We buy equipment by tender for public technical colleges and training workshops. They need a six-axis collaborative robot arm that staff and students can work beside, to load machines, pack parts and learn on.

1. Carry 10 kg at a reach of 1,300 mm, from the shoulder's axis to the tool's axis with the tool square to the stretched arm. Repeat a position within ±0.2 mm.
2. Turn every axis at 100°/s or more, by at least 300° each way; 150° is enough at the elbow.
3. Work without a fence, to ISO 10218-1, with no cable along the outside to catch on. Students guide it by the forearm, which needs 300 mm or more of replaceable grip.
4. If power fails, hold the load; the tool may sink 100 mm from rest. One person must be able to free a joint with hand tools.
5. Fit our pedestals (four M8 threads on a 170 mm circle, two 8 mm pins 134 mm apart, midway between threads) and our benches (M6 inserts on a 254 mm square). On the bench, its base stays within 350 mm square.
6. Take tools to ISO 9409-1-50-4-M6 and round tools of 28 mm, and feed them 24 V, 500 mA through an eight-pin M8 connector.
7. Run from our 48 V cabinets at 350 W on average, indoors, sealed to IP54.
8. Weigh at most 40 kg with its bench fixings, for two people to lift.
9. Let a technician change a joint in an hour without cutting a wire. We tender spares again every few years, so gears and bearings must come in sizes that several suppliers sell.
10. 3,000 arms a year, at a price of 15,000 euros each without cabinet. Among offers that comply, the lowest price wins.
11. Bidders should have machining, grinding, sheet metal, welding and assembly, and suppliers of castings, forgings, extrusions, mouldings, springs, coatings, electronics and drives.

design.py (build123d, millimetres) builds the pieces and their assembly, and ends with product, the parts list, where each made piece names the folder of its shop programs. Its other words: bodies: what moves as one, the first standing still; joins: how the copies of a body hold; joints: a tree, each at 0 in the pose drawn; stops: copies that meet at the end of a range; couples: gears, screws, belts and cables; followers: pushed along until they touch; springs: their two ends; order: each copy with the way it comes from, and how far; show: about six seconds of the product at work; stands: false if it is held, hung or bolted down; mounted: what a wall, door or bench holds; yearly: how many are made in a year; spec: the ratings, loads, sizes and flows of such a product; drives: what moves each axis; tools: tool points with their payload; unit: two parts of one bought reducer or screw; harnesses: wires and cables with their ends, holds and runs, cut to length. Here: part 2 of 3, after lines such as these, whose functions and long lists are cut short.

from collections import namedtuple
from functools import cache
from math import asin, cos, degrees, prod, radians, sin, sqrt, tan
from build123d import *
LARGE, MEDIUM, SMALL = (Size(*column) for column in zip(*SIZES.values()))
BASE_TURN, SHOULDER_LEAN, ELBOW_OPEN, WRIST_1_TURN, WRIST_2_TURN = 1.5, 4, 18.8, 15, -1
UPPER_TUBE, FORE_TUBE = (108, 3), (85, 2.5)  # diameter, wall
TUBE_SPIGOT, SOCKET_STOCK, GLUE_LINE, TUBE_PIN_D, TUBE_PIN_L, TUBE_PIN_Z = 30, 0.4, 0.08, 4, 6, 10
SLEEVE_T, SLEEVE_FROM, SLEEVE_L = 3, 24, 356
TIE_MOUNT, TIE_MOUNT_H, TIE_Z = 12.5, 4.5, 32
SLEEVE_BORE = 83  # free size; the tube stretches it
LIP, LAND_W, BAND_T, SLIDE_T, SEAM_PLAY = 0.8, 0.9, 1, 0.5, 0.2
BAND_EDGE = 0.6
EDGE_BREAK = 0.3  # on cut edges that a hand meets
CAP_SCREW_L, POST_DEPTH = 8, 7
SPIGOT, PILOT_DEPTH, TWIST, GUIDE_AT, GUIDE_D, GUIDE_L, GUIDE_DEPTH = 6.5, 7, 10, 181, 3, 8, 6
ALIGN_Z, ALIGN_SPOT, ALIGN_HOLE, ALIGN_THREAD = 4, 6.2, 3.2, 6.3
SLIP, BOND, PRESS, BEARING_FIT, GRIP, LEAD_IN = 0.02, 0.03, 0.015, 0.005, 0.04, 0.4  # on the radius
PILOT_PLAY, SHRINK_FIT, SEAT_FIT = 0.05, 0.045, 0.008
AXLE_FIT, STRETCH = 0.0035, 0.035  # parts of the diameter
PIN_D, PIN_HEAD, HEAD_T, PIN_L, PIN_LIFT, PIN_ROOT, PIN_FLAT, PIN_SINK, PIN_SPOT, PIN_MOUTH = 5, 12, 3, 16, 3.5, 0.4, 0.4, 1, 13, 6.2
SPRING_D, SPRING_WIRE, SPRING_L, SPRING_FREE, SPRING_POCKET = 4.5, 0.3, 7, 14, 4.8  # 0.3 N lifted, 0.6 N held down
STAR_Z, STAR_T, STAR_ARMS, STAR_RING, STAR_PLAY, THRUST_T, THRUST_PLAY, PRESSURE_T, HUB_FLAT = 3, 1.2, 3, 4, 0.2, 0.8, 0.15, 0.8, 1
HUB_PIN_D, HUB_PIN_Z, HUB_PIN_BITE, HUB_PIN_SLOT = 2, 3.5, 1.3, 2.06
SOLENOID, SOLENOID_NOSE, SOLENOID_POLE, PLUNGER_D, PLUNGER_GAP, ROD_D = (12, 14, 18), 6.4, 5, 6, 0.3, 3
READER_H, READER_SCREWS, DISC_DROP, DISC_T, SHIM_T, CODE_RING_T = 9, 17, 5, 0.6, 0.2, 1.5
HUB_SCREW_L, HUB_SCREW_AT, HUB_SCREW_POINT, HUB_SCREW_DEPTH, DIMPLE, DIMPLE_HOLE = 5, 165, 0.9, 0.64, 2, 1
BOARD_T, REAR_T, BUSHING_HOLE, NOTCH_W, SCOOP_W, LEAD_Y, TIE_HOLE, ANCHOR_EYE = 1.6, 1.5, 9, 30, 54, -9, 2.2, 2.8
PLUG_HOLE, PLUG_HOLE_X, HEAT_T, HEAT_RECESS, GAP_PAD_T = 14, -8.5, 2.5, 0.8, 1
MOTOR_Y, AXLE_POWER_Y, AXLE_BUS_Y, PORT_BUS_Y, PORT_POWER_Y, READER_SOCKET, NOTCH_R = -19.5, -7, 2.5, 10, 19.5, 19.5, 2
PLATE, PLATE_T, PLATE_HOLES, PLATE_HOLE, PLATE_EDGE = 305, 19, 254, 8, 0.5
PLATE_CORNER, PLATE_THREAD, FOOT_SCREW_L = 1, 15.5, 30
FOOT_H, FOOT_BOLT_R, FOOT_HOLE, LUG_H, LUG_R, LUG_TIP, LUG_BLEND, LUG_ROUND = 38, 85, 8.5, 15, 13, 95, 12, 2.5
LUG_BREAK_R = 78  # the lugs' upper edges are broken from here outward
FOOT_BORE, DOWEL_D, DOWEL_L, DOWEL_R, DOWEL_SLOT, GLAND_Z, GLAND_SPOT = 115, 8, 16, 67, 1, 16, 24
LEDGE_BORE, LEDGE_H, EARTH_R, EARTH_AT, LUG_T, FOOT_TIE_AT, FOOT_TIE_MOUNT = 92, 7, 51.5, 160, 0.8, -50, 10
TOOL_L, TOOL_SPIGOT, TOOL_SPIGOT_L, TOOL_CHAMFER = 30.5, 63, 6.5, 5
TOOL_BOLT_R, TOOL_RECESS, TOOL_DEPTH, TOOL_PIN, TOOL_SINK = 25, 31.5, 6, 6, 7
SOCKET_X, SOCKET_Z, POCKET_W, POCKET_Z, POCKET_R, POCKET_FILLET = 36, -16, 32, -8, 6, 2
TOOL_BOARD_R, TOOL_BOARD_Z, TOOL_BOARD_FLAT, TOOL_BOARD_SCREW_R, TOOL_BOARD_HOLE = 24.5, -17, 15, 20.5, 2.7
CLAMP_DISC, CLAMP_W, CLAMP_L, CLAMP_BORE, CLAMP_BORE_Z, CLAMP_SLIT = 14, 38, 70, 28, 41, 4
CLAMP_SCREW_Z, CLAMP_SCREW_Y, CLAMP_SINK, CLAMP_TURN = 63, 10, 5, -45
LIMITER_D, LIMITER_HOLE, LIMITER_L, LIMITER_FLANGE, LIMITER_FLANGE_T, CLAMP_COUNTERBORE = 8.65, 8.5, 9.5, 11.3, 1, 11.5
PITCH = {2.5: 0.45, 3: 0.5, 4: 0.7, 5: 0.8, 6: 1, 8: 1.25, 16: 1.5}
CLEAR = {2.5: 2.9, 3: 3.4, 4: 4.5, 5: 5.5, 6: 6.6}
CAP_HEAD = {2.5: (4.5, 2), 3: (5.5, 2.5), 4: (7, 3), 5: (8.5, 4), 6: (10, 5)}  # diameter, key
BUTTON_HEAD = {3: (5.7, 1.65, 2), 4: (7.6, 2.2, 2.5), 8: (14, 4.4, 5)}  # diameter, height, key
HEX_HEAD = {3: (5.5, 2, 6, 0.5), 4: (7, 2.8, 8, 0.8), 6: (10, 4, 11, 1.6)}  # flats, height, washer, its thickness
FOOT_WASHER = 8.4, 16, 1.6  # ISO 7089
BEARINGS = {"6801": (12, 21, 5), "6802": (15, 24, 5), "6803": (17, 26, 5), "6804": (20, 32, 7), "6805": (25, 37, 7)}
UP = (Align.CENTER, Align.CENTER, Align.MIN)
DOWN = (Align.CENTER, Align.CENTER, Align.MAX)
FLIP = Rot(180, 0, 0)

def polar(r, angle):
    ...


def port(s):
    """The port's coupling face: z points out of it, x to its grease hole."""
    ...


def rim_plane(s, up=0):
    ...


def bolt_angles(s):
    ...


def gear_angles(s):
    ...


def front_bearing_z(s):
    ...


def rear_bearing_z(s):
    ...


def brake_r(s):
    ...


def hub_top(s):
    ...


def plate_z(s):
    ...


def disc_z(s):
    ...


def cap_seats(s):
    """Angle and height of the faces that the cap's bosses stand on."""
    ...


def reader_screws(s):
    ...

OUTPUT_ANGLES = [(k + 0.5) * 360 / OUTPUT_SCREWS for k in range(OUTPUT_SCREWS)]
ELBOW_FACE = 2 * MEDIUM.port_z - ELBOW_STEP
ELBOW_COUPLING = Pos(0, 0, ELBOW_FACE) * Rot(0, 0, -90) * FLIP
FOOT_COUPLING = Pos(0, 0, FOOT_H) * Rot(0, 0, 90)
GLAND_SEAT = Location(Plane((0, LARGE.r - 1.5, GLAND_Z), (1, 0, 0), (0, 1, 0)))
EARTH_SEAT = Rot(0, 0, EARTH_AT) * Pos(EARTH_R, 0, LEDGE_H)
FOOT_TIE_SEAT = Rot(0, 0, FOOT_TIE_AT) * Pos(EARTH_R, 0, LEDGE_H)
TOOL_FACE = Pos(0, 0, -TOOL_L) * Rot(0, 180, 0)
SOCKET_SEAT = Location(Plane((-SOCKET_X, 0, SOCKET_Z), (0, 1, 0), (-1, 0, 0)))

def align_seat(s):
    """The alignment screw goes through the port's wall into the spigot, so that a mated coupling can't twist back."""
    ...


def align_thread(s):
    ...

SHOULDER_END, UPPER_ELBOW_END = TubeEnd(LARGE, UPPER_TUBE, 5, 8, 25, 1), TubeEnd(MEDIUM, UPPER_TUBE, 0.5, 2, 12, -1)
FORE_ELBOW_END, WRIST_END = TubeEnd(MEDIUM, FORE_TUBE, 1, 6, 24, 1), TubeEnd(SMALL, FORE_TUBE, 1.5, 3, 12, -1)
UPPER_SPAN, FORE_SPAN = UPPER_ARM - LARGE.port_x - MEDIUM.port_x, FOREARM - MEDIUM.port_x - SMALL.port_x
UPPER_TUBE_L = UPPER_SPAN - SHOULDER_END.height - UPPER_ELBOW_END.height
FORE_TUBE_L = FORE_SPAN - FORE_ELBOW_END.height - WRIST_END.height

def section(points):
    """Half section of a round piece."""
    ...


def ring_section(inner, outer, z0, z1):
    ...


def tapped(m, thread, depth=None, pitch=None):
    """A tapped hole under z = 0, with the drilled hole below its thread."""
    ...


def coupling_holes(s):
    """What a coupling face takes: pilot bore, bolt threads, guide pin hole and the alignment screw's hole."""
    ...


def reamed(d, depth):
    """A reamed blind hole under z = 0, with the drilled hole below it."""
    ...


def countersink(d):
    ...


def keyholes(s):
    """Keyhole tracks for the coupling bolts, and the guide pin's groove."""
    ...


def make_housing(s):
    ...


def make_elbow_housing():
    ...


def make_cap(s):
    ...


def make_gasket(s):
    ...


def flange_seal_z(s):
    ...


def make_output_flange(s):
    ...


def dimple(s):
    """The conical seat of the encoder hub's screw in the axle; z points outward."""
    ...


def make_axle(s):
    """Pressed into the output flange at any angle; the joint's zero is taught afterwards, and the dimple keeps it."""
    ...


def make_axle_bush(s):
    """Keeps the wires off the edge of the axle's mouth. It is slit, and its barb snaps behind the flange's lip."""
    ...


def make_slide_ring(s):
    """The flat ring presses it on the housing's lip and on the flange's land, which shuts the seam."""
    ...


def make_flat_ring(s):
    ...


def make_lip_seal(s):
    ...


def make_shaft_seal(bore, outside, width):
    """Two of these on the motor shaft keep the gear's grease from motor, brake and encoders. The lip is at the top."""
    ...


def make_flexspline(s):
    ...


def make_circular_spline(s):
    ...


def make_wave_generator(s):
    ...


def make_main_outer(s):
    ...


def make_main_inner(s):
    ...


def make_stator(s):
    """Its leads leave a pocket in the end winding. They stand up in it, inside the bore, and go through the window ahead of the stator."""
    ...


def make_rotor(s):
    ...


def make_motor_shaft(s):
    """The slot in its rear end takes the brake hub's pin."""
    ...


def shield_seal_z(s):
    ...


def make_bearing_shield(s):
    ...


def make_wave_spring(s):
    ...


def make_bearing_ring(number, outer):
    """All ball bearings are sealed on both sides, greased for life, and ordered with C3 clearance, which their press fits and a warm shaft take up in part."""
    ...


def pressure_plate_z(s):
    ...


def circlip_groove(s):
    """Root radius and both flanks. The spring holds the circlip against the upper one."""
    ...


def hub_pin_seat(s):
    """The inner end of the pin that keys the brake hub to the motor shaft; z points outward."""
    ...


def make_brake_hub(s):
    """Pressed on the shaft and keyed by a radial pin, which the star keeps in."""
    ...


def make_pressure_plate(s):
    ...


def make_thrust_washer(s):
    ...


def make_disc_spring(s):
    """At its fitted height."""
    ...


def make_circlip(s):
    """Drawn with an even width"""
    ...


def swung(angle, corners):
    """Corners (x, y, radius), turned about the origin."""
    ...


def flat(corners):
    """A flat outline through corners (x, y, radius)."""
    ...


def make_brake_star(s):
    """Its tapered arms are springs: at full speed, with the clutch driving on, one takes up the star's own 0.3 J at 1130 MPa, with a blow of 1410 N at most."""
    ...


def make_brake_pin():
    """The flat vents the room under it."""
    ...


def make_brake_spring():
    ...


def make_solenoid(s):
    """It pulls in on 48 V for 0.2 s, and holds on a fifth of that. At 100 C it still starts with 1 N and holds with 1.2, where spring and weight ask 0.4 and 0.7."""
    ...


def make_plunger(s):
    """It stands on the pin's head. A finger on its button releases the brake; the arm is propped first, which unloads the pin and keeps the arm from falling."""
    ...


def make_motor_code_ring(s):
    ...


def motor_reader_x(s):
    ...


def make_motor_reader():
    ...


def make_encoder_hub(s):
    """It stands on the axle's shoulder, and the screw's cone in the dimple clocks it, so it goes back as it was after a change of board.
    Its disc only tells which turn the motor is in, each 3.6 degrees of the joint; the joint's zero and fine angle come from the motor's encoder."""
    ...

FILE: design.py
@cache
def make_shim(s):
    with BuildPart() as shim:
        revolve(ring_section(s.axle_r + 1.75, s.axle_r + 4, disc_z(s) - SHIM_T, disc_z(s)), Axis.Z)
    return shim.part


@cache
def make_code_disc(s):
    with BuildPart() as disc:
        revolve(ring_section(s.axle_r + 1.5, s.disc_r, disc_z(s), disc_z(s) + DISC_T), Axis.Z)
    return disc.part


@cache
def make_output_reader():
    """A fork that hangs under the rear plate; the disc's edge is at x = 0."""
    with BuildPart() as reader:
        with BuildSketch(), Locations((3.5, 0)):
            RectangleRounded(13, READER_SCREWS + 6, 2)
        extrude(amount=-READER_H)
        with Locations((-2, 0, DISC_T / 2 - DISC_DROP)):
            Box(6, 30, 1.8, mode=Mode.SUBTRACT)
        with Locations((5, READER_SCREWS / 2), (5, -READER_SCREWS / 2)):
            Cylinder(1.25, 6, align=DOWN, mode=Mode.SUBTRACT)
    return reader.part


def anchors(s):
    return [(s.notch_x + 2, side * (NOTCH_W / 2 + 2.7)) for side in (1, -1)]


@cache
def make_tie_anchor():
    """Its slit barb snaps into the board beside the notch, and a cable tie goes through its eye."""
    stem = TIE_HOLE / 2
    with BuildPart() as anchor:
        revolve(section([(0, 0), (stem, 0), (stem, -BOARD_T), (stem + 0.35, -BOARD_T), (stem - 0.3, -BOARD_T - 1.8), (0, -BOARD_T - 1.8)]), Axis.Z)
        Box(0.8, 4, 4, align=DOWN, mode=Mode.SUBTRACT)
        Box(3, 4.4, 2 * ANCHOR_EYE, align=UP)
        with Locations((0, 0, ANCHOR_EYE)):
            Box(3, 1.4, 3.2, mode=Mode.SUBTRACT)
    return anchor.part


def board_holes(s):
    """Centre and diameter of the holes for axle, solenoid, posts and tie anchors."""
    return [((0, 0), 2 * s.axle_r + 3), (polar(brake_r(s), s.brake_at), SOLENOID_NOSE + 0.2), *((polar(s.post_r, a), s.post_m + 0.3) for a, _ in s.cap_posts),
            *((centre, TIE_HOLE) for centre in anchors(s))]


@cache
def make_drive_board(s):
    with BuildPart() as board:
        with BuildSketch():
            Circle(s.board_r)
            with Locations((s.notch_x + 20, 0)):
                RectangleRounded(40, NOTCH_W, NOTCH_R, mode=Mode.SUBTRACT)
            for centre, d in board_holes(s):
                with Locations(centre):
                    Circle(d / 2, mode=Mode.SUBTRACT)
        extrude(amount=BOARD_T)
    return board.part


# The heat plate, with x midway between its two posts. pad: opposite corners of the gap pad under the bridge; outer and inner: the plate's corners from ear to ear
HeatPlate = namedtuple("HeatPlate", "pad outer inner")
HEAT_PLATES = {LARGE: HeatPlate(((14, -1), (50, 24)), [], [(48, 24.5), (13, 24.5), (13, -2)]),
               MEDIUM: HeatPlate(((18, -1), (46, 24)), [(31, -18), (31, -2), (47.5, -2), (47.5, 24.5)], [(29, 24.5), (17, 24.5), (17, -12)])}


def heat_turn(s):
    return sum(s.heat_posts) / 2


def heat_seat(s):
    return Pos(0, 0, s.board - HEAT_T) * Rot(0, 0, heat_turn(s))


def heat_holes(s):
    return [polar(s.post_r, angle - heat_turn(s)) for angle in s.heat_posts]


def heat_recess_w(s):
    return 2 * round(heat_holes(s)[1][1] - s.post_m - 0.8)


def heat_plate_outline(s):
    """Corners (x, y, radius)."""
    plate, half, edge = HEAT_PLATES[s], s.post_m + 1.5, s.post_r + 4.4
    ear = swung(s.heat_posts[1] - heat_turn(s), [(edge, -half, 2), (edge, half, 2), (s.post_r - 4, half, 2)])
    return [*((x, -y, radius) for x, y, radius in reversed(ear)), *((*p, 2) for p in plate.outer), *ear, *((*p, 2) for p in plate.inner)]


@cache
def make_heat_plate(s):
    """Leads the bridge's heat from the gap pad under the board into two bare bosses of the housing. Only its ears touch the board."""
    with BuildPart() as plate:
        extrude(flat(heat_plate_outline(s)), amount=HEAT_T, dir=(0, 0, 1))
        with Locations(*heat_holes(s)):
            Cylinder(CLEAR[s.post_m] / 2, HEAT_T, align=UP, mode=Mode.SUBTRACT)
        with Locations((0, 0, HEAT_T)):
            Box(2 * s.r, heat_recess_w(s), HEAT_RECESS, align=DOWN, mode=Mode.SUBTRACT)
    return plate.part


def gap_pad_size(s):
    return [far - near for near, far in zip(*HEAT_PLATES[s].pad)]


@cache
def make_gap_pad(s):
    """The board squeezes it by a fifth."""
    with BuildPart() as pad:
        Box(*gap_pad_size(s), GAP_PAD_T, align=Align.MIN)
    return pad.part


def rear_plate_outline(s):
    """Corners (x, y, radius): a scoop over the sockets, notches for the reader's lead and the solenoid, and an ear at each post."""
    edge, scoop, half = s.post_r + 4.4, s.plugs_x - 8, SCOOP_W / 2

    def turned(angle, *points):
        return swung(angle, [(x, y, 2) for x, y in points])

    def notch(angle, inner, width):
        return angle, turned(angle, (edge - 4, -width / 2), (inner, -width / 2), (inner, width / 2), (edge - 4, width / 2))

    ears = [(angle, turned(angle, (edge, -5), (edge, 5))) for angle, _ in s.cap_posts]
    around = sorted([*ears, notch(s.reader_at, s.disc_r + 5.5, 10), notch(s.brake_at, brake_r(s) - SOLENOID[0] / 2 - 1.5, SOLENOID[1] + 3)])
    reach = polar(s.post_r, s.cap_posts[0][0])[0] + 3
    return [(scoop, -half, 3), (scoop, half, 3), (reach, half, 2), *(corner for _, corners in around for corner in corners), (reach, -half, 2)]


def rear_plate_holes(s):
    return [((0, 0), BUSHING_HOLE), *((polar(s.post_r, a), s.post_m + 0.2) for a, _ in s.cap_posts), *((tuple(p.position)[:2], CLEAR[2.5]) for p in reader_screws(s))]


@cache
def make_rear_plate(s):
    """The bushing's seat opens into a larger hole, which passes the plugs."""
    with BuildPart() as plate:
        extrude(flat(rear_plate_outline(s)), amount=REAR_T, dir=(0, 0, 1))
        for centre, d in [*rear_plate_holes(s), ((PLUG_HOLE_X, 0), PLUG_HOLE)]:
            with Locations(centre):
                Cylinder(d / 2, REAR_T, align=UP, mode=Mode.SUBTRACT)
    return plate.part


BUSHING_LIP, BUSHING_H, BUSHING_GRIP, BUSHING_THROAT = 1.5, 9, 2.5, 5


@cache
def make_wire_bushing(s):
    """Only its top grips the wires, so that they twist freely in its throat."""
    bore, throat, neck, collar, grip = s.bushing_bore / 2, BUSHING_THROAT / 2, BUSHING_HOLE / 2, REAR_T + BUSHING_LIP, BUSHING_H - BUSHING_GRIP
    with BuildPart() as bushing:
        revolve(section([(throat, -BUSHING_LIP, 0.5), (neck - 0.3, -BUSHING_LIP), (neck + 0.6, 0), (neck, 0), (neck, REAR_T), (neck + 1.5, REAR_T), (neck + 1.5, collar, -1), (neck, collar),
                         (bore + 2, BUSHING_H, -0.8), (bore, BUSHING_H, 0.5), (bore, grip), (throat, grip - 2)]), Axis.Z)
    return bushing.part


# ======== Tubes
def spigot_bore(tube):
    return tube[0] / 2 - tube[1] - 2.6


def socket_r(tube):
    """The tube's ends are bored to size for the glue."""
    return tube[0] / 2 - tube[1] + SOCKET_STOCK


def tube_pin_seat(tube, z, side=1):
    """A flush pin through tube and spigot clocks each end while the glue cures, and backs the glue up."""
    return Location(Plane((0, side * tube[0] / 2, z), (1, 0, 0), (0, side, 0)))


def end_pin_seat(end):
    return tube_pin_seat(end.tube, end.height + TUBE_PIN_Z, end.pin_side)


def tube_end_profile(end):
    """Without the groove for the bolt heads."""
    s, (d, _) = end.size, end.tube
    edge, flare, spigot, top = s.r - BAND_T, s.mouth + 1.5, socket_r(end.tube) - GLUE_LINE, end.height + TUBE_SPIGOT
    neck, bore = s.neck_bore / 2, spigot_bore(end.tube)
    step = (s.mouth - 3, s.mouth + 4) if neck > bore else (s.mouth + 3.5, s.mouth + 6)
    return [(neck, -SPIGOT, LEAD_IN), (s.pilot_r - PILOT_PLAY, -SPIGOT, LEAD_IN), (s.pilot_r - PILOT_PLAY, 0), (edge, 0, EDGE_BREAK), (edge, flare, EDGE_BREAK), (d / 2, flare + end.rise, -end.root),
            (d / 2, end.height), (spigot, end.height), (spigot, top, 0.8), (bore, top, LEAD_IN), (bore, step[1]), (neck, step[0])]


def neck_r(s):
    """Root of the groove for the bolt heads, whose round corner ends just inside the keyholes."""
    return s.bolt_r - s.keyhole / 2 - s.neck_fillet - 0.1


@cache
def make_tube_end(end):
    """The arm's rated moment stresses the corner of its neck with 70 MPa at most."""
    s = end.size
    with BuildPart() as part:
        revolve(section(tube_end_profile(end)), Axis.Z)
        revolve(section([(neck_r(s), s.flange_t, -s.neck_fillet), (s.r, s.flange_t), (s.r, s.mouth), (neck_r(s), s.mouth, -s.neck_fillet)]), Axis.Z, mode=Mode.SUBTRACT)
        extrude(keyholes(s), amount=s.flange_t, mode=Mode.SUBTRACT)
        with Locations(*[Rot(0, 0, a) * align_thread(s) for a in (0, *(s.lock_at if end is UPPER_ELBOW_END else ()))]):
            add(tapped(3, ALIGN_THREAD), mode=Mode.SUBTRACT)
        with Locations(end_pin_seat(end)):
            Cylinder(TUBE_PIN_D / 2, TUBE_PIN_L + 1, align=DOWN, mode=Mode.SUBTRACT)
    return part.part


def tube_profile(tube, length):
    (d, wall), socket, depth = tube, socket_r(tube), TUBE_SPIGOT + 1
    return [(socket, 0, 0.5), (d / 2, 0), (d / 2, length), (socket, length, 0.5), (socket, length - depth), (d / 2 - wall, length - depth - 1), (d / 2 - wall, depth + 1), (socket, depth)]


def make_tube(tube, length):
    with BuildPart() as part:
        revolve(section(tube_profile(tube, length)), Axis.Z)
        with Locations(tube_pin_seat(tube, TUBE_PIN_Z), tube_pin_seat(tube, length - TUBE_PIN_Z)):
            Cylinder(TUBE_PIN_D / 2, TUBE_PIN_L, align=DOWN, mode=Mode.SUBTRACT)
    return part.part


def band_width(s):
    return s.mouth + 1


@cache
def make_tube_band(s):
    inner, outer = s.r - BAND_T - GRIP, s.r - GRIP
    with BuildPart() as band:
        revolve(section([(inner, 0), (outer, 0, -BAND_EDGE), (outer, band_width(s), -BAND_EDGE), (inner, band_width(s))]), Axis.Z)
    return band.part


def make_sleeve():
    with BuildPart() as sleeve:
        revolve(ring_section(SLEEVE_BORE / 2, SLEEVE_BORE / 2 + SLEEVE_T, 0, SLEEVE_L), Axis.Z)
    return sleeve.part


@cache
def make_tie_mount():
    """Its foam pad follows the bore that it is stuck in; +x points to the tube's axis."""
    with BuildPart() as mount:
        Cylinder(spigot_bore(FORE_TUBE), TIE_MOUNT, align=(Align.MIN, Align.CENTER, Align.CENTER))
        Box(4, TIE_MOUNT, TIE_MOUNT, mode=Mode.INTERSECT)
        with Locations((TIE_MOUNT_H - 1.5, 0, 0)):
            Box(3, 4, 7)
        with Locations((2.7, 0, 0)):
            Box(1.4, 4, 3.2, mode=Mode.SUBTRACT)
    return mount.part


# ======== Foot and plate
FOOT_BOLTS = [polar(FOOT_BOLT_R, 45 + 90 * k) for k in range(4)]
DOWELS = [(DOWEL_R, 0), (-DOWEL_R, 0)]


def foot_plan():
    with BuildSketch() as plan:
        Circle(LARGE.r)
        with PolarLocations(LUG_TIP - LUG_R, 4, 45):
            Circle(LUG_R)
        fillet([v for v in plan.vertices() if abs(Vector(v).length - LARGE.r) < 0.01 and abs(v.Y) > 1], LUG_BLEND)
    return plan.sketch


def foot_profile():
    """As turned, with a whole brim in place of the lugs."""
    s, brim = LARGE, LUG_TIP + 0.5
    return [(LEDGE_BORE / 2, 0), (brim, 0), (brim, LUG_H, -LUG_ROUND), (s.r, LUG_H, -LUG_ROUND), (s.r, FOOT_H, EDGE_BREAK), (s.pilot_r, FOOT_H, LEAD_IN),
            (s.pilot_r, FOOT_H - PILOT_DEPTH), (FOOT_BORE / 2, FOOT_H - PILOT_DEPTH), (FOOT_BORE / 2, LEDGE_H), (LEDGE_BORE / 2, LEDGE_H)]


def lug_edges():
    """What the chamfer mill takes off the lugs' upper edges. It stops short of the barrel."""
    with BuildPart() as lugs:
        extrude(foot_plan(), amount=LUG_H)
        chamfer(lugs.edges().group_by(Axis.Z)[-1], EDGE_BREAK)
    with BuildPart() as edges:
        revolve(ring_section(LUG_BREAK_R, LUG_TIP + 1, LUG_H - 1, LUG_H + 1), Axis.Z)
        add(lugs.part, mode=Mode.SUBTRACT)
    return edges.part


def make_foot():
    s = LARGE
    with BuildPart() as foot:
        revolve(section(foot_profile()), Axis.Z)
        extrude(foot_plan(), amount=FOOT_H, mode=Mode.INTERSECT)
        chamfer(foot.faces().sort_by(Axis.Z)[0].outer_wire().edges(), EDGE_BREAK)
        add(lug_edges(), mode=Mode.SUBTRACT)
        with Locations(EARTH_SEAT):  # M4 for the earth wire, left bare in anodising
            Cylinder(2, LEDGE_H, align=DOWN, mode=Mode.SUBTRACT)
        add(FOOT_COUPLING * coupling_holes(s), mode=Mode.SUBTRACT)
        with Locations(*FOOT_BOLTS):
            Cylinder(FOOT_HOLE / 2, LUG_H, align=UP, mode=Mode.SUBTRACT)
        with Locations(Pos(*DOWELS[0]) * FLIP):
            add(reamed(DOWEL_D + 0.03, DOWEL_L / 2 + 0.5), mode=Mode.SUBTRACT)
        with BuildSketch(), Locations(DOWELS[1]):  # a slot toward the other pin, which frees their spacing
            SlotOverall(DOWEL_D + 0.03 + DOWEL_SLOT, DOWEL_D + 0.03)
        extrude(amount=DOWEL_L / 2 + 0.5, mode=Mode.SUBTRACT)
        with Locations(GLAND_SEAT):  # M16 x 1.5 for the cable gland
            Cylinder(GLAND_SPOT / 2, 5, align=UP, mode=Mode.SUBTRACT)
            Cylinder(8, 20, align=DOWN, mode=Mode.SUBTRACT)
    return foot.part


def make_foot_tie_mount():
    with BuildPart() as mount:
        Box(FOOT_TIE_MOUNT, FOOT_TIE_MOUNT, 2, align=UP)
        Box(4, 7, TIE_MOUNT_H, align=UP)
        with Locations((0, 0, 2)):
            Box(4, 3.2, 1.4, align=UP, mode=Mode.SUBTRACT)
    return mount.part


def make_plate():
    with BuildPart() as plate:
        Box(PLATE, PLATE, PLATE_T, align=UP)
        fillet(plate.edges().filter_by(Axis.Z), PLATE_CORNER)
        chamfer(plate.faces().filter_by(Axis.Z).edges(), PLATE_EDGE)
        with GridLocations(PLATE_HOLES, PLATE_HOLES, 2, 2):
            Cylinder(PLATE_HOLE / 2, PLATE_T, align=UP, mode=Mode.SUBTRACT)
            with Locations(Pos(0, 0, PLATE_T), FLIP):
                add(countersink(PLATE_HOLE + 2 * PLATE_EDGE), mode=Mode.SUBTRACT)
        with Locations(*[(*p, PLATE_T) for p in FOOT_BOLTS]):
            add(tapped(8, PLATE_THREAD, PLATE_T), mode=Mode.SUBTRACT)
        with Locations(*[(*p, PLATE_T) for p in DOWELS]):
            add(reamed(DOWEL_D, DOWEL_L / 2), mode=Mode.SUBTRACT)
    return plate.part


# ======== Tool flange and clamp
TOOL_BOLTS = [polar(TOOL_BOLT_R, 45 + 90 * k) for k in range(4)]
TOOL_THREAD = 8.2
TOOL_BOARD_SCREWS = [(0, TOOL_BOARD_SCREW_R), (0, -TOOL_BOARD_SCREW_R), (TOOL_BOARD_SCREW_R, 0)]
TOOL_BOARD_THREAD = 5.5
TOOL_LEAD_AT, TOOL_TIE_R, TOOL_PLUG_R = -45, 8, 19.3  # the wrist's lead is tied down on its way from the axis to its socket
TOOL_TIE_HOLES = [polar(TOOL_TIE_R, TOOL_LEAD_AT + side * 17) for side in (1, -1)]


def tool_flange_profile():
    s, front, step, room = SMALL, -TOOL_L, TOOL_SPIGOT_L - TOOL_L, TOOL_BOARD_R + 1
    return [(0, front + TOOL_DEPTH), (TOOL_RECESS / 2, front + TOOL_DEPTH), (TOOL_RECESS / 2, front, 0.5), (TOOL_SPIGOT / 2, front, 0.5), (TOOL_SPIGOT / 2, step),
            (s.r, step, TOOL_CHAMFER), (s.r, 0, 0.3), (s.pilot_r, 0, LEAD_IN), (s.pilot_r, -PILOT_DEPTH - 3), (room, -PILOT_DEPTH - 3), (room, TOOL_BOARD_Z),
            (TOOL_BOARD_SCREW_R - 3, TOOL_BOARD_Z), (TOOL_BOARD_SCREW_R - 3, TOOL_BOARD_Z - 4), (0, TOOL_BOARD_Z - 4)]


def connector_pocket():
    with BuildPart() as pocket:
        with BuildSketch(Plane.YZ.offset(-SOCKET_X)), Locations((0, POCKET_Z - 20)):
            RectangleRounded(POCKET_W, 40, POCKET_R)
        extrude(amount=-15)
        fillet(pocket.edges().group_by(Axis.X)[-1], POCKET_FILLET)
    return pocket.part


def make_tool_flange():
    with BuildPart() as flange:
        revolve(section(tool_flange_profile()), Axis.Z)
        add(coupling_holes(SMALL), mode=Mode.SUBTRACT)
        with Locations(TOOL_FACE):  # ISO 9409-1-50-4-M6
            with Locations(*TOOL_BOLTS):
                add(tapped(6, TOOL_THREAD), mode=Mode.SUBTRACT)
            with Locations((TOOL_BOLT_R, 0)):
                add(reamed(TOOL_PIN, TOOL_DEPTH), mode=Mode.SUBTRACT)
            with Locations(*TOOL_BOLTS, (TOOL_BOLT_R, 0)):
                add(countersink(TOOL_SINK), mode=Mode.SUBTRACT)
        add(connector_pocket(), mode=Mode.SUBTRACT)
        with Locations(SOCKET_SEAT):  # M8 x 1
            add(tapped(8, 7.5, 19, 1), mode=Mode.SUBTRACT)
        with Locations(*[(*p, TOOL_BOARD_Z) for p in TOOL_BOARD_SCREWS]):
            add(tapped(2.5, TOOL_BOARD_THREAD), mode=Mode.SUBTRACT)
    return flange.part


def make_tool_board():
    with BuildPart() as board:
        with BuildSketch():
            Circle(TOOL_BOARD_R)
            with Locations((-TOOL_BOARD_FLAT - 20, 0)):
                RectangleRounded(40, NOTCH_W / 2, NOTCH_R, mode=Mode.SUBTRACT)
            with Locations(*TOOL_BOARD_SCREWS):
                Circle(TOOL_BOARD_HOLE / 2, mode=Mode.SUBTRACT)
            with Locations(*TOOL_TIE_HOLES):
                Circle(TIE_HOLE / 2, mode=Mode.SUBTRACT)
        extrude(amount=BOARD_T)
    return board.part


def make_tool_socket():
    """Eight-pin M8 connector to IEC 61076-2-104."""
    with BuildPart() as socket:
        revolve(ring_section(0, 4, -5, 8), Axis.Z)
        with BuildSketch():
            RegularPolygon(5, 6, major_radius=False)
        extrude(amount=2)
        revolve(ring_section(0, 2.9, 3, 8), Axis.Z, mode=Mode.SUBTRACT)
        with Locations((0, 0, 3), *[(*polar(1.9, k * 360 / 7), 3) for k in range(7)]):
            Cylinder(0.3, 4, align=UP)
    return socket.part


def make_socket_cap():
    with BuildPart() as cap:
        revolve(section([(4, 2), (4.9, 2), (4.9, 10, -1), (0, 10), (0, 9), (4, 9)]), Axis.Z)
    return cap.part


CLAMP_BOLTS = [polar(TOOL_BOLT_R, 90 * k) for k in range(4)]
CLAMP_LEDGE = LIMITER_L - LIMITER_FLANGE_T + GRIP
CLAMP_PIN = polar(TOOL_BOLT_R, -CLAMP_TURN)
CLAMP_SCREWS = [Pos(sink - CLAMP_W / 2, y, CLAMP_SCREW_Z) * Rot(0, -90, 0) for y, sink in ((CLAMP_SCREW_Y, CLAMP_SINK), (-CLAMP_SCREW_Y, 0))]


def clamp_profile():
    pilot = TOOL_RECESS / 2 - SLIP
    return [(0, -3), (pilot, -3, 0.5), (pilot, 0), (TOOL_SPIGOT / 2, 0, 0.3), (TOOL_SPIGOT / 2, CLAMP_DISC), (0, CLAMP_DISC)]


def make_tool_clamp():
    with BuildPart() as clamp:
        revolve(section(clamp_profile()), Axis.Z)
        with BuildSketch():
            RectangleRounded(CLAMP_W, CLAMP_W, 2)
        extrude(amount=CLAMP_L)
        with BuildSketch(Plane.XZ), Locations((0, CLAMP_BORE_Z)):
            Circle(CLAMP_BORE / 2)
            Rectangle(CLAMP_SLIT, CLAMP_L, align=(Align.CENTER, Align.MIN))
        extrude(amount=CLAMP_W, both=True, mode=Mode.SUBTRACT)
        with Locations(*[(*p, CLAMP_DISC) for p in CLAMP_BOLTS]):
            CounterBoreHole(LIMITER_HOLE / 2, CLAMP_COUNTERBORE / 2, CLAMP_DISC - CLAMP_LEDGE, CLAMP_DISC)
        with Locations(Pos(*CLAMP_PIN) * FLIP):
            add(reamed(TOOL_PIN + 0.05, TOOL_DEPTH + 0.5), mode=Mode.SUBTRACT)
        for screw in CLAMP_SCREWS:
            with Locations(screw):
                Cylinder(4.75, CLAMP_SINK, align=UP, mode=Mode.SUBTRACT)
                Cylinder(CLEAR[5] / 2, -screw.position.X, align=DOWN, mode=Mode.SUBTRACT)
                Cylinder(2.5, CLAMP_W, align=DOWN, mode=Mode.SUBTRACT)
    return clamp.part


# ======== Standard parts
def hexagon(flats, z=0):
    with BuildSketch(Plane.XY.offset(z)) as sketch:
        RegularPolygon(flats / 2, 6, major_radius=False)
    return sketch.sketch


@cache
def make_cap_screw(m, length):
    head, key = CAP_HEAD[m]
    with BuildPart() as screw:
        revolve(section([(0, -length), (m / 2, -length), (m / 2, 0), (head / 2, 0), (head / 2, m, m / 10), (0, m)]), Axis.Z)
        extrude(hexagon(key, m), amount=-0.55 * m, mode=Mode.SUBTRACT)
    return screw.part


@cache
def make_button_screw(m, length):
    head, height, key = BUTTON_HEAD[m]
    with BuildPart() as screw:
        revolve(section([(0, -length), (m / 2, -length), (m / 2, 0), (head / 2, 0), (head / 2, 0.2 * height), (0.4 * head, 0.65 * height, -height), (0.23 * head, height), (0, height)]), Axis.Z)
        extrude(hexagon(key, height), amount=-0.6 * height, mode=Mode.SUBTRACT)
    return screw.part


@cache
def make_set_screw(m, length):
    with BuildPart() as screw:
        revolve(section([(0, -length), (m / 2, -length, HUB_SCREW_POINT), (m / 2, 0), (0, 0)]), Axis.Z)
        extrude(hexagon(0.52 * m), amount=-0.6 * m, mode=Mode.SUBTRACT)
    return screw.part


@cache
def make_coupling_bolt(s):
    flats, height, washer, thick = HEX_HEAD[s.bolt_m]
    with BuildPart() as bolt:
        Cylinder(s.bolt_m / 2, s.bolt_l - thick, align=DOWN)
        Cylinder(washer / 2, thick, align=UP)
        extrude(hexagon(flats, thick), amount=height)
    return bolt.part


@cache
def make_post(m, length, stud):
    with BuildPart() as post:
        extrude(hexagon(HEX_HEAD[m][0]), amount=length)
        Cylinder(m / 2, stud, align=DOWN)
        with Locations((0, 0, length)):
            Cylinder(m / 2, POST_DEPTH, align=DOWN, mode=Mode.SUBTRACT)
    return post.part


@cache
def make_dowel(d, length):
    with BuildPart() as dowel:
        revolve(section([(0, 0), (d / 2, 0, 0.3), (d / 2, length, 0.3), (0, length)]), Axis.Z)
    return dowel.part


@cache
def make_limiter():
    with BuildPart() as limiter:
        revolve(ring_section(3.15, LIMITER_D / 2, 0, LIMITER_L), Axis.Z)
        revolve(ring_section(3.15, LIMITER_FLANGE / 2, LIMITER_L - LIMITER_FLANGE_T, LIMITER_L), Axis.Z)
    return limiter.part


@cache
def make_washer(bore, outside, thick):
    with BuildPart() as washer:
        revolve(ring_section(bore / 2, outside / 2, 0, thick), Axis.Z)
    return washer.part


def make_gland():
    with BuildPart() as gland:
        revolve(section([(0, -8), (8, -8), (8, 0), (7.6, 0), (7.6, 5.5), (10.6, 5.5), (10.6, 19), (7.6, 25), (0, 25)]), Axis.Z)
        extrude(hexagon(19), amount=3.5)
        Cylinder(4.5, 60, mode=Mode.SUBTRACT)
    return gland.part


Joint = namedtuple("Joint", "name size housing output housing_body output_body")
FOOT = Pos(0, 0, PLATE_T)
OUT_1 = FOOT * FOOT_COUPLING
AXIS_1 = OUT_1 * Rot(0, 0, BASE_TURN - 90)
OUT_2 = AXIS_1 * port(LARGE)
AXIS_2 = OUT_2 * Rot(0, 0, SHOULDER_LEAN)
UPPER_LOW = AXIS_2 * port(LARGE)
UPPER_HIGH = UPPER_LOW * Pos(0, 0, UPPER_SPAN) * FLIP
AXIS_3 = UPPER_HIGH * port(MEDIUM).inverse()
ELBOW = AXIS_3 * FLIP * Rot(0, 0, ELBOW_OPEN) * Pos(0, 0, -ELBOW_FACE)
OUT_3 = ELBOW * ELBOW_COUPLING
FORE_HIGH = ELBOW * port(MEDIUM)

FORE_LOW = FORE_HIGH * Pos(0, 0, FORE_SPAN) * FLIP
AXIS_4 = FORE_LOW * port(SMALL).inverse()
OUT_4 = AXIS_4 * Rot(0, 0, 180 - WRIST_1_TURN)
AXIS_5 = OUT_4 * port(SMALL).inverse()
OUT_5 = AXIS_5 * Rot(0, 0, 90 - WRIST_2_TURN)
AXIS_6 = OUT_5 * port(SMALL).inverse()
OUT_6 = AXIS_6
TOOL = OUT_6 * TOOL_FACE
CLAMP = TOOL * Rot(0, 0, CLAMP_TURN)

JOINTS = [
    Joint("base", LARGE, AXIS_1, OUT_1, "shoulder", "foot"),
    Joint("shoulder", LARGE, AXIS_2, OUT_2, "upper arm", "shoulder"),
    Joint("elbow", MEDIUM, AXIS_3, OUT_3, "upper arm", "forearm"),
    Joint("wrist 1", SMALL, AXIS_4, OUT_4, "forearm", "first wrist link"),
    Joint("wrist 2", SMALL, AXIS_5, OUT_5, "first wrist link", "second wrist link"),
    Joint("wrist 3", SMALL, AXIS_6, OUT_6, "second wrist link", "tool"),
]

# Each coupling: its size, its frame, the copy that has its threads, and its body
Coupling = namedtuple("Coupling", "size frame host body")
COUPLINGS = [
    Coupling(LARGE, OUT_1, "Foot-1", "foot"),
    Coupling(LARGE, OUT_2, "Large housing-1", "shoulder"),
    Coupling(LARGE, UPPER_LOW, "Large housing-2", "upper arm"),
    Coupling(MEDIUM, UPPER_HIGH, "Medium housing-1", "upper arm"),
    Coupling(MEDIUM, OUT_3, "Elbow housing-1", "forearm"),
    Coupling(MEDIUM, FORE_HIGH, "Elbow housing-1", "forearm"),
    Coupling(SMALL, FORE_LOW, "Small housing-1", "forearm"),
    Coupling(SMALL, OUT_4, "Small housing-2", "first wrist link"),
    Coupling(SMALL, OUT_5, "Small housing-3", "second wrist link"),
    Coupling(SMALL, OUT_6, "Tool flange-1", "tool"),
]


TUBE_ENDS = [("Upper arm shoulder end-1", UPPER_LOW, SHOULDER_END), ("Upper arm elbow end-1", UPPER_HIGH, UPPER_ELBOW_END),
             ("Forearm elbow end-1", FORE_HIGH, FORE_ELBOW_END), ("Forearm wrist end-1", FORE_LOW, WRIST_END)]
# Where a tube's wires are tied: the copy, and the mount's frame
TIES = [(copy, frame * Pos(-spigot_bore(end.tube), 0, TIE_Z)) for copy, frame, end in TUBE_ENDS]
TUBE_PINS = [frame * end_pin_seat(end) for _, frame, end in TUBE_ENDS]
# The base's brake can twist the top of the upper tube harder than its bolts hold, so more screws lock it
LOCKS = [UPPER_HIGH * Rot(0, 0, a) * align_seat(MEDIUM) for a in MEDIUM.lock_at]


# ======== Copies
def housed(s, piece, spots=(Location(),), elbow=False):
    """A copy at each spot in every housing of that size."""
    frames = [j.housing for j in JOINTS if j.size is s] + [ELBOW] * elbow
    return [frame * spot * piece for frame in frames for spot in spots]


def on_output(s, piece, spots=(Location(),)):
    return [j.output * spot * piece for j in JOINTS if j.size is s for spot in spots]


def coupling_bolts(s):
    return [c.frame * Rot(0, 0, a) * Pos(s.bolt_r, 0, s.flange_t) * Rot(0, 0, 30) * make_coupling_bolt(s) for c in COUPLINGS if c.size is s for a in bolt_angles(s)]


def gear_screws(s):
    return housed(s, make_cap_screw(s.gear_m, s.gear_screw_l), [Pos(*polar(s.gear_screw_r, a), s.spline_z[1]) * FLIP for a in gear_angles(s)])


def output_screws(s):
    return on_output(s, make_cap_screw(s.gear_m, s.out_screw_l), [Pos(*polar(s.out_screw_r, a), s.out_screw_z) * FLIP for a in OUTPUT_ANGLES])


def motor_bearings(s, outer):
    return housed(s, make_bearing_ring(s.bearing, outer), [Pos(0, 0, front_bearing_z(s)), Pos(0, 0, rear_bearing_z(s))])


def axle_bearings(s, outer):
    return housed(s, make_bearing_ring(s.axle_bearing, outer), [Pos(0, 0, hub_top(s) - BEARINGS[s.axle_bearing][2])])


def brake_stars(s):
    return housed(s, make_brake_star(s), [Pos(0, 0, s.deck + STAR_Z) * Rot(0, 0, s.brake_at + 180 / STAR_ARMS)])


def thrust_washers(s):
    return housed(s, make_thrust_washer(s), [Pos(0, 0, s.deck + STAR_Z + z) for z in (-THRUST_T, STAR_T)])


def disc_springs(s):
    return housed(s, make_disc_spring(s), [Pos(0, 0, pressure_plate_z(s) + PRESSURE_T)])


def gap_pads(s):
    return housed(s, make_gap_pad(s), [heat_seat(s) * Pos(*HEAT_PLATES[s].pad[0], HEAT_T - HEAT_RECESS)])


def circlips(s):
    return housed(s, make_circlip(s), [Pos(0, 0, circlip_groove(s)[2])])


def flange_seals(s):
    return on_output(s, make_shaft_seal(*s.flange_seal), [Pos(0, 0, flange_seal_z(s))])


def shield_seals(s):
    return housed(s, make_shaft_seal(*s.shield_seal), [Pos(0, 0, shield_seal_z(s)) * FLIP])


def alignment_screws(s):
    return [c.frame * align_seat(s) * make_button_screw(3, s.align_l) for c in COUPLINGS if c.size is s]


def brake_seat(j):
    return j.housing * Pos(*polar(brake_r(j.size), j.size.brake_at), j.size.deck - PIN_SINK)


def reader_seat(j):
    return j.housing * Rot(0, 0, j.size.reader_at) * Pos(j.size.disc_r, 0, plate_z(j.size))


def post_spot(s, angle, z):
    return Rot(0, 0, angle) * Pos(s.post_r, 0, z) * Rot(0, 0, 30)


def board_posts(s):
    return housed(s, make_post(s.post_m, s.post_l, s.post_stud), [post_spot(s, a, s.board + BOARD_T) for a, _ in s.cap_posts])


def cap_posts(s, length):
    return housed(s, make_post(s.post_m, length, 2 * s.post_m), [post_spot(s, a, plate_z(s) + REAR_T) for a, own in s.cap_posts if own == length])


def cap_screws(s):
    return housed(s, make_button_screw(s.post_m, CAP_SCREW_L), [post_spot(s, a, seat + s.cap_wall) for a, seat in cap_seats(s)], s is MEDIUM)


def gaskets(s):
    return housed(s, make_gasket(s), [Location(rim_plane(s))], s is MEDIUM)


if __name__ == "__main__":
    assembly = Compound(children=[
        Location() * make_plate(),  # Plate-1
        FOOT * make_foot(),  # Foot-1
        *[FOOT * Pos(*p, LUG_H) * make_washer(*FOOT_WASHER) for p in FOOT_BOLTS],  # Foot washer
        *[FOOT * Pos(*p, LUG_H + FOOT_WASHER[2]) * make_button_screw(8, FOOT_SCREW_L) for p in FOOT_BOLTS],  # Foot screw
        *[FOOT * Pos(*p, -DOWEL_L / 2) * make_dowel(DOWEL_D, DOWEL_L) for p in DOWELS],  # Foot dowel
        FOOT * GLAND_SEAT * make_gland(),  # Cable gland-1
        FOOT * EARTH_SEAT * Pos(0, 0, LUG_T) * make_cap_screw(4, 6),  # Earth screw-1
        FOOT * FOOT_TIE_SEAT * make_foot_tie_mount(),  # Foot tie mount-1
        UPPER_LOW * make_tube_end(SHOULDER_END),  # Upper arm shoulder end-1
        UPPER_LOW * Pos(0, 0, SHOULDER_END.height) * make_tube(UPPER_TUBE, UPPER_TUBE_L),  # Upper arm tube-1
        UPPER_HIGH * make_tube_end(UPPER_ELBOW_END),  # Upper arm elbow end-1
        ELBOW * make_elbow_housing(),  # Elbow housing-1
        FORE_HIGH * make_tube_end(FORE_ELBOW_END),  # Forearm elbow end-1
        FORE_HIGH * Pos(0, 0, FORE_ELBOW_END.height) * make_tube(FORE_TUBE, FORE_TUBE_L),  # Forearm tube-1
        FORE_LOW * make_tube_end(WRIST_END),  # Forearm wrist end-1
        *[frame * Pos(0, 0, -TUBE_PIN_L) * make_dowel(TUBE_PIN_D, TUBE_PIN_L) for frame in TUBE_PINS],  # Tube pin
        FORE_HIGH * Pos(0, 0, SLEEVE_FROM) * make_sleeve(),  # Sleeve-1
        *[frame * make_tie_mount() for _, frame in TIES],  # Tie mount
        UPPER_LOW * make_tube_band(LARGE),  # Large tube band-1
        *[frame * make_tube_band(MEDIUM) for frame in (UPPER_HIGH, FORE_HIGH)],  # Medium tube band
        FORE_LOW * make_tube_band(SMALL),  # Small tube band-1
        OUT_6 * make_tool_flange(),  # Tool flange-1
        OUT_6 * Pos(0, 0, TOOL_BOARD_Z) * make_tool_board(),  # Tool board-1
        *[OUT_6 * Pos(*p, TOOL_BOARD_Z + BOARD_T) * make_cap_screw(2.5, 6) for p in TOOL_BOARD_SCREWS],  # Tool board screw
        OUT_6 * SOCKET_SEAT * make_tool_socket(),  # Tool socket-1
        OUT_6 * SOCKET_SEAT * make_socket_cap(),  # Socket cap-1
        TOOL * Pos(TOOL_BOLT_R, 0, -TOOL_DEPTH) * make_dowel(TOOL_PIN, 2 * TOOL_DEPTH),  # Tool dowel-1
        CLAMP * make_tool_clamp(),  # Tool clamp-1
        *[CLAMP * Pos(*p) * make_limiter() for p in CLAMP_BOLTS],  # Limiter
        *[CLAMP * Pos(*p, LIMITER_L) * make_cap_screw(6, 16) for p in CLAMP_BOLTS],  # Tool screw
        CLAMP * CLAMP_SCREWS[0] * make_cap_screw(5, 30),  # Clamp screw-1
        CLAMP * CLAMP_SCREWS[1] * make_cap_screw(5, 35),  # Long clamp screw-1
        *[c.frame * Pos(*polar(c.size.bolt_r, GUIDE_AT), -GUIDE_DEPTH) * make_dowel(GUIDE_D, GUIDE_L) for c in COUPLINGS],  # Guide pin
        *[brake_seat(j) * make_brake_pin() for j in JOINTS],  # Brake pin
        *[brake_seat(j) * Pos(0, 0, -PIN_L - SPRING_L) * make_brake_spring() for j in JOINTS],  # Brake spring
        *[j.housing * Pos(motor_reader_x(j.size), 0, j.size.board) * make_motor_reader() for j in JOINTS],  # Motor encoder reader
        *[j.housing * Pos(*p, j.size.board + BOARD_T) * make_tie_anchor() for j in JOINTS for p in anchors(j.size)],  # Tie anchor
        *[j.housing * dimple(j.size) * Pos(0, 0, HUB_SCREW_L - HUB_SCREW_DEPTH) * make_set_screw(2.5, HUB_SCREW_L) for j in JOINTS],  # Hub screw
        *[reader_seat(j) * make_output_reader() for j in JOINTS],  # Output encoder reader
        *[j.housing * Pos(0, 0, plate_z(j.size) + REAR_T) * spot * make_cap_screw(2.5, 6) for j in JOINTS for spot in reader_screws(j.size)],  # Reader screw
        *housed(LARGE, make_housing(LARGE)),  # Large housing
        *housed(LARGE, make_cap(LARGE)),  # Large cap
        *gaskets(LARGE),  # Large gasket
        *cap_screws(LARGE),  # Large cap screw
        *on_output(LARGE, make_output_flange(LARGE)),  # Large output flange
        *housed(LARGE, make_axle(LARGE)),  # Large axle
        *on_output(LARGE, make_axle_bush(LARGE)),  # Large axle bush
        *output_screws(LARGE),  # Large output screw
        *coupling_bolts(LARGE),  # Large coupling bolt
        *alignment_screws(LARGE),  # Large alignment screw
        *housed(LARGE, make_slide_ring(LARGE)),  # Large slide ring
        *housed(LARGE, make_flat_ring(LARGE)),  # Large flat ring
        *housed(LARGE, make_lip_seal(LARGE)),  # Large lip seal
        *flange_seals(LARGE),  # Large flange seal
        *shield_seals(LARGE),  # Large shield seal
        *housed(LARGE, make_flexspline(LARGE)),  # Large flexspline
        *on_output(LARGE, make_circular_spline(LARGE)),  # Large circular spline
        *housed(LARGE, make_wave_generator(LARGE)),  # Large wave generator
        *housed(LARGE, make_main_outer(LARGE)),  # Large main bearing outer
        *on_output(LARGE, make_main_inner(LARGE)),  # Large main bearing inner
        *gear_screws(LARGE),  # Large gear screw
        *housed(LARGE, make_stator(LARGE)),  # Large stator
        *housed(LARGE, make_rotor(LARGE)),  # Large rotor
        *housed(LARGE, make_motor_shaft(LARGE)),  # Large motor shaft
        *motor_bearings(LARGE, True),  # Large motor bearing outer
        *motor_bearings(LARGE, False),  # Large motor bearing inner
        *housed(LARGE, make_wave_spring(LARGE)),  # Large wave spring
        *housed(LARGE, make_bearing_shield(LARGE)),  # Large bearing shield
        *axle_bearings(LARGE, True),  # Large axle bearing outer
        *axle_bearings(LARGE, False),  # Large axle bearing inner
        *housed(LARGE, make_brake_hub(LARGE)),  # Large brake hub
        *housed(LARGE, make_dowel(HUB_PIN_D, LARGE.hub_pin_l), [hub_pin_seat(LARGE)]),  # Large hub pin
        *thrust_washers(LARGE),  # Large thrust washer
        *housed(LARGE, make_pressure_plate(LARGE), [Pos(0, 0, pressure_plate_z(LARGE))]),  # Large pressure plate
        *disc_springs(LARGE),  # Large disc spring
        *circlips(LARGE),  # Large circlip
        *brake_stars(LARGE),  # Large brake star
        *housed(LARGE, make_solenoid(LARGE)),  # Large solenoid
        *housed(LARGE, make_plunger(LARGE)),  # Large plunger
        *housed(LARGE, make_motor_code_ring(LARGE)),  # Large motor code ring
        *housed(LARGE, make_encoder_hub(LARGE)),  # Large encoder hub
        *housed(LARGE, make_shim(LARGE)),  # Large shim
        *housed(LARGE, make_code_disc(LARGE)),  # Large code disc
        *housed(LARGE, make_heat_plate(LARGE), [heat_seat(LARGE)]),  # Large heat plate
        *gap_pads(LARGE),  # Large gap pad
        *housed(LARGE, make_drive_board(LARGE), [Pos(0, 0, LARGE.board)]),  # Large drive board
        *board_posts(LARGE),  # Large board post
        *housed(LARGE, make_rear_plate(LARGE), [Pos(0, 0, plate_z(LARGE))]),  # Large rear plate
        *housed(LARGE, make_wire_bushing(LARGE), [Pos(0, 0, plate_z(LARGE))]),  # Large wire bushing
        *cap_posts(LARGE, 10),  # Large cap post
        *cap_posts(LARGE, 20),  # Large long cap post
        *housed(MEDIUM, make_housing(MEDIUM)),  # Medium housing
        *housed(MEDIUM, make_cap(MEDIUM), elbow=True),  # Medium cap
        *gaskets(MEDIUM),  # Medium gasket
        *cap_screws(MEDIUM),  # Medium cap screw
        *on_output(MEDIUM, make_output_flange(MEDIUM)),  # Medium output flange
        *housed(MEDIUM, make_axle(MEDIUM)),  # Medium axle
        *on_output(MEDIUM, make_axle_bush(MEDIUM)),  # Medium axle bush
        *output_screws(MEDIUM),  # Medium output screw
        *coupling_bolts(MEDIUM),  # Medium coupling bolt
        *alignment_screws(MEDIUM),  # Medium alignment screw
        *[frame * make_button_screw(3, MEDIUM.align_l) for frame in LOCKS],  # Locking screw
        *housed(MEDIUM, make_slide_ring(MEDIUM)),  # Medium slide ring
        *housed(MEDIUM, make_flat_ring(MEDIUM)),  # Medium flat ring
        *housed(MEDIUM, make_lip_seal(MEDIUM)),  # Medium lip seal
        *flange_seals(MEDIUM),  # Medium flange seal
        *shield_seals(MEDIUM),  # Medium shield seal
        *housed(MEDIUM, make_flexspline(MEDIUM)),  # Medium flexspline
        *on_output(MEDIUM, make_circular_spline(MEDIUM)),  # Medium circular spline
        *housed(MEDIUM, make_wave_generator(MEDIUM)),  # Medium wave generator
        *housed(MEDIUM, make_main_outer(MEDIUM)),  # Medium main bearing outer
        *on_output(MEDIUM, make_main_inner(MEDIUM)),  # Medium main bearing inner
        *gear_screws(MEDIUM),  # Medium gear screw
        *housed(MEDIUM, make_stator(MEDIUM)),  # Medium stator
        *housed(MEDIUM, make_rotor(MEDIUM)),  # Medium rotor
        *housed(MEDIUM, make_motor_shaft(MEDIUM)),  # Medium motor shaft
        *motor_bearings(MEDIUM, True),  # Medium motor bearing outer
        *motor_bearings(MEDIUM, False),  # Medium motor bearing inner
        *housed(MEDIUM, make_wave_spring(MEDIUM)),  # Medium wave spring
        *housed(MEDIUM, make_bearing_shield(MEDIUM)),  # Medium bearing shield
        *axle_bearings(MEDIUM, True),  # Medium axle bearing outer
        *axle_bearings(MEDIUM, False),  # Medium axle bearing inner
        *housed(MEDIUM, make_brake_hub(MEDIUM)),  # Medium brake hub
        *housed(MEDIUM, make_dowel(HUB_PIN_D, MEDIUM.hub_pin_l), [hub_pin_seat(MEDIUM)]),  # Medium hub pin
        *thrust_washers(MEDIUM),  # Medium thrust washer
        *housed(MEDIUM, make_pressure_plate(MEDIUM), [Pos(0, 0, pressure_plate_z(MEDIUM))]),  # Medium pressure plate
        *disc_springs(MEDIUM),  # Medium disc spring
        *circlips(MEDIUM),  # Medium circlip
        *brake_stars(MEDIUM),  # Medium brake star
        *housed(MEDIUM, make_solenoid(MEDIUM)),  # Medium solenoid
        *housed(MEDIUM, make_plunger(MEDIUM)),  # Medium plunger
        *housed(MEDIUM, make_motor_code_ring(MEDIUM)),  # Medium motor code ring
        *housed(MEDIUM, make_encoder_hub(MEDIUM)),  # Medium encoder hub
        *housed(MEDIUM, make_shim(MEDIUM)),  # Medium shim
        *housed(MEDIUM, make_code_disc(MEDIUM)),  # Medium code disc
        *housed(MEDIUM, make_heat_plate(MEDIUM), [heat_seat(MEDIUM)]),  # Medium heat plate
        *gap_pads(MEDIUM),  # Medium gap pad
        *housed(MEDIUM, make_drive_board(MEDIUM), [Pos(0, 0, MEDIUM.board)]),  # Medium drive board
        *board_posts(MEDIUM),  # Medium board post
        *housed(MEDIUM, make_rear_plate(MEDIUM), [Pos(0, 0, plate_z(MEDIUM))]),  # Medium rear plate
        *housed(MEDIUM, make_wire_bushing(MEDIUM), [Pos(0, 0, plate_z(MEDIUM))]),  # Medium wire bushing
        *cap_posts(MEDIUM, 14),  # Medium cap post
        *housed(SMALL, make_housing(SMALL)),  # Small housing
        *housed(SMALL, make_cap(SMALL)),  # Small cap
        *gaskets(SMALL),  # Small gasket
        *cap_screws(SMALL),  # Small cap screw
        *on_output(SMALL, make_output_flange(SMALL)),  # Small output flange
        *housed(SMALL, make_axle(SMALL)),  # Small axle
        *on_output(SMALL, make_axle_bush(SMALL)),  # Small axle bush
        *output_screws(SMALL),  # Small output screw
        *coupling_bolts(SMALL),  # Small coupling bolt
        *alignment_screws(SMALL),  # Small alignment screw
        *housed(SMALL, make_slide_ring(SMALL)),  # Small slide ring
        *housed(SMALL, make_flat_ring(SMALL)),  # Small flat ring
        *housed(SMALL, make_lip_seal(SMALL)),  # Small lip seal
        *flange_seals(SMALL),  # Small flange seal
        *shield_seals(SMALL),  # Small shield seal
        *housed(SMALL, make_flexspline(SMALL)),  # Small flexspline
        *on_output(SMALL, make_circular_spline(SMALL)),  # Small circular spline
        *housed(SMALL, make_wave_generator(SMALL)),  # Small wave generator
        *housed(SMALL, make_main_outer(SMALL)),  # Small main bearing outer
        *on_output(SMALL, make_main_inner(SMALL)),  # Small main bearing inner
        *gear_screws(SMALL),  # Small gear screw
        *housed(SMALL, make_stator(SMALL)),  # Small stator
        *housed(SMALL, make_rotor(SMALL)),  # Small rotor
        *housed(SMALL, make_motor_shaft(SMALL)),  # Small motor shaft
        *motor_bearings(SMALL, True),  # Small motor bearing outer
        *motor_bearings(SMALL, False),  # Small motor bearing inner
        *housed(SMALL, make_wave_spring(SMALL)),  # Small wave spring
        *housed(SMALL, make_bearing_shield(SMALL)),  # Small bearing shield
        *axle_bearings(SMALL, True),  # Small axle bearing outer
        *axle_bearings(SMALL, False),  # Small axle bearing inner
        *housed(SMALL, make_brake_hub(SMALL)),  # Small brake hub
        *housed(SMALL, make_dowel(HUB_PIN_D, SMALL.hub_pin_l), [hub_pin_seat(SMALL)]),  # Small hub pin
        *thrust_washers(SMALL),  # Small thrust washer
        *housed(SMALL, make_pressure_plate(SMALL), [Pos(0, 0, pressure_plate_z(SMALL))]),  # Small pressure plate
        *disc_springs(SMALL),  # Small disc spring
        *circlips(SMALL),  # Small circlip
        *brake_stars(SMALL),  # Small brake star
        *housed(SMALL, make_solenoid(SMALL)),  # Small solenoid
        *housed(SMALL, make_plunger(SMALL)),  # Small plunger
        *housed(SMALL, make_motor_code_ring(SMALL)),  # Small motor code ring
        *housed(SMALL, make_encoder_hub(SMALL)),  # Small encoder hub
        *housed(SMALL, make_shim(SMALL)),  # Small shim
        *housed(SMALL, make_code_disc(SMALL)),  # Small code disc
        *housed(SMALL, make_drive_board(SMALL), [Pos(0, 0, SMALL.board)]),  # Small drive board
        *board_posts(SMALL),  # Small board post
        *housed(SMALL, make_rear_plate(SMALL), [Pos(0, 0, plate_z(SMALL))]),  # Small rear plate
        *housed(SMALL, make_wire_bushing(SMALL), [Pos(0, 0, plate_z(SMALL))]),  # Small wire bushing
        *cap_posts(SMALL, 14),  # Small cap post
    ])


# ======== The product
def at(frame, x=0, y=0, z=0):
    return [round(v, 4) for v in (frame * Pos(x, y, z)).position]


def way(frame, x=0, y=0, z=1):
    return [round(v, 7) for v in (frame * Pos(x, y, z)).position - frame.position]


def several(j, piece, count):
    """The copies of a piece in joint j."""
    first = [k.name for k in JOINTS if k.size is j.size].index(j.name) * count
    return [f"{j.size.name} {piece}-{first + k + 1}" for k in range(count)]


def own(j, piece):
    return several(j, piece, 1)[0]


def number(j):
    return [k.name for k in JOINTS].index(j.name) + 1


def numbered(piece, *numbers):
    return [f"{piece}-{n}" for n in numbers]


def made(name, material, finish, **more):
    return {name: {"folder": name.lower().replace(" ", "_"), "material": material, "finish": finish, **more}}


def bought(name, sold_as, material, finish, grams, **more):
    return {name: {"bought": sold_as, "material": material, "finish": finish, "grams": grams, **more}}


def thread(male, m, start, end, pitch=None):
    return {"male": male, "d": m, "pitch": pitch or PITCH[m], "from": list(start), "to": list(end)}


def post(name, m, length, stud):
    threads = [thread(True, m, (0, 0, 0), (0, 0, -stud)), thread(False, m, (0, 0, length), (0, 0, length - POST_DEPTH))]
    return bought(name, f"hexagon spacer M{m} x {length}, male-female, stud {stud} long", "steel", "zinc steel", round(0.02 * m * m * length, 1), threads=threads)


def shaft_seal(name, bore, outside, width):
    return bought(name, f"radial shaft seal {bore} x {outside} x {width} NBR", "rubber NBR", "black rubber", round(0.0015 * (outside ** 2 - bore ** 2) * width, 1))


def rubber_band(name, s, width):
    """Named by its free size, which is smaller than its seat, and drawn as stretched on"""
    bore = round(2 * (s.r - BAND_T) * (1 - STRETCH))
    return bought(name, f"endless flat rubber ring NBR, {bore} free bore, {width:.1f} wide, {BAND_T} thick", "rubber NBR", "black rubber", round(0.004 * bore * width, 1))


GREY, BLUE, BRIGHT, ALLOY = "#747273 paint", "#9cc3dc plastic", "aluminium", "aluminium 6061-T6"

# The gears bear a mean of 281, 140 and 51 Nm, and 841, 369 and 143 Nm for a moment. At the joint, rated is the motor's times 101 and 70 %, and peak is the controller's limit.
# The elbow's motor gives its rated torque at 16 kPa in the air gap, which it bears for long in a shut housing.
# amps: the motor's at its rated torque. The drive works the winding's heat out from them, and cuts back.
Rating = namedtuple("Rating", "gear_grams motor_grams motor rated peak speed amps leads")
RATINGS = {
    LARGE: Rating((190, 430, 380, 940, 860), (1270, 430), "3.5 Nm rated, 5.6 Nm peak, 2020 rpm", 247, 330, 120, 14, "AWG16"),
    MEDIUM: Rating((110, 180, 170, 450, 370), (450, 300), "1.65 Nm rated, 2.6 Nm peak, 3030 rpm", 116, 150, 180, 10, "AWG16"),
    SMALL: Rating((60, 60, 55, 195, 180), (240, 45), "0.56 Nm rated, 0.9 Nm peak, 3030 rpm", 39, 56, 180, 3.5, "AWG22"),
}
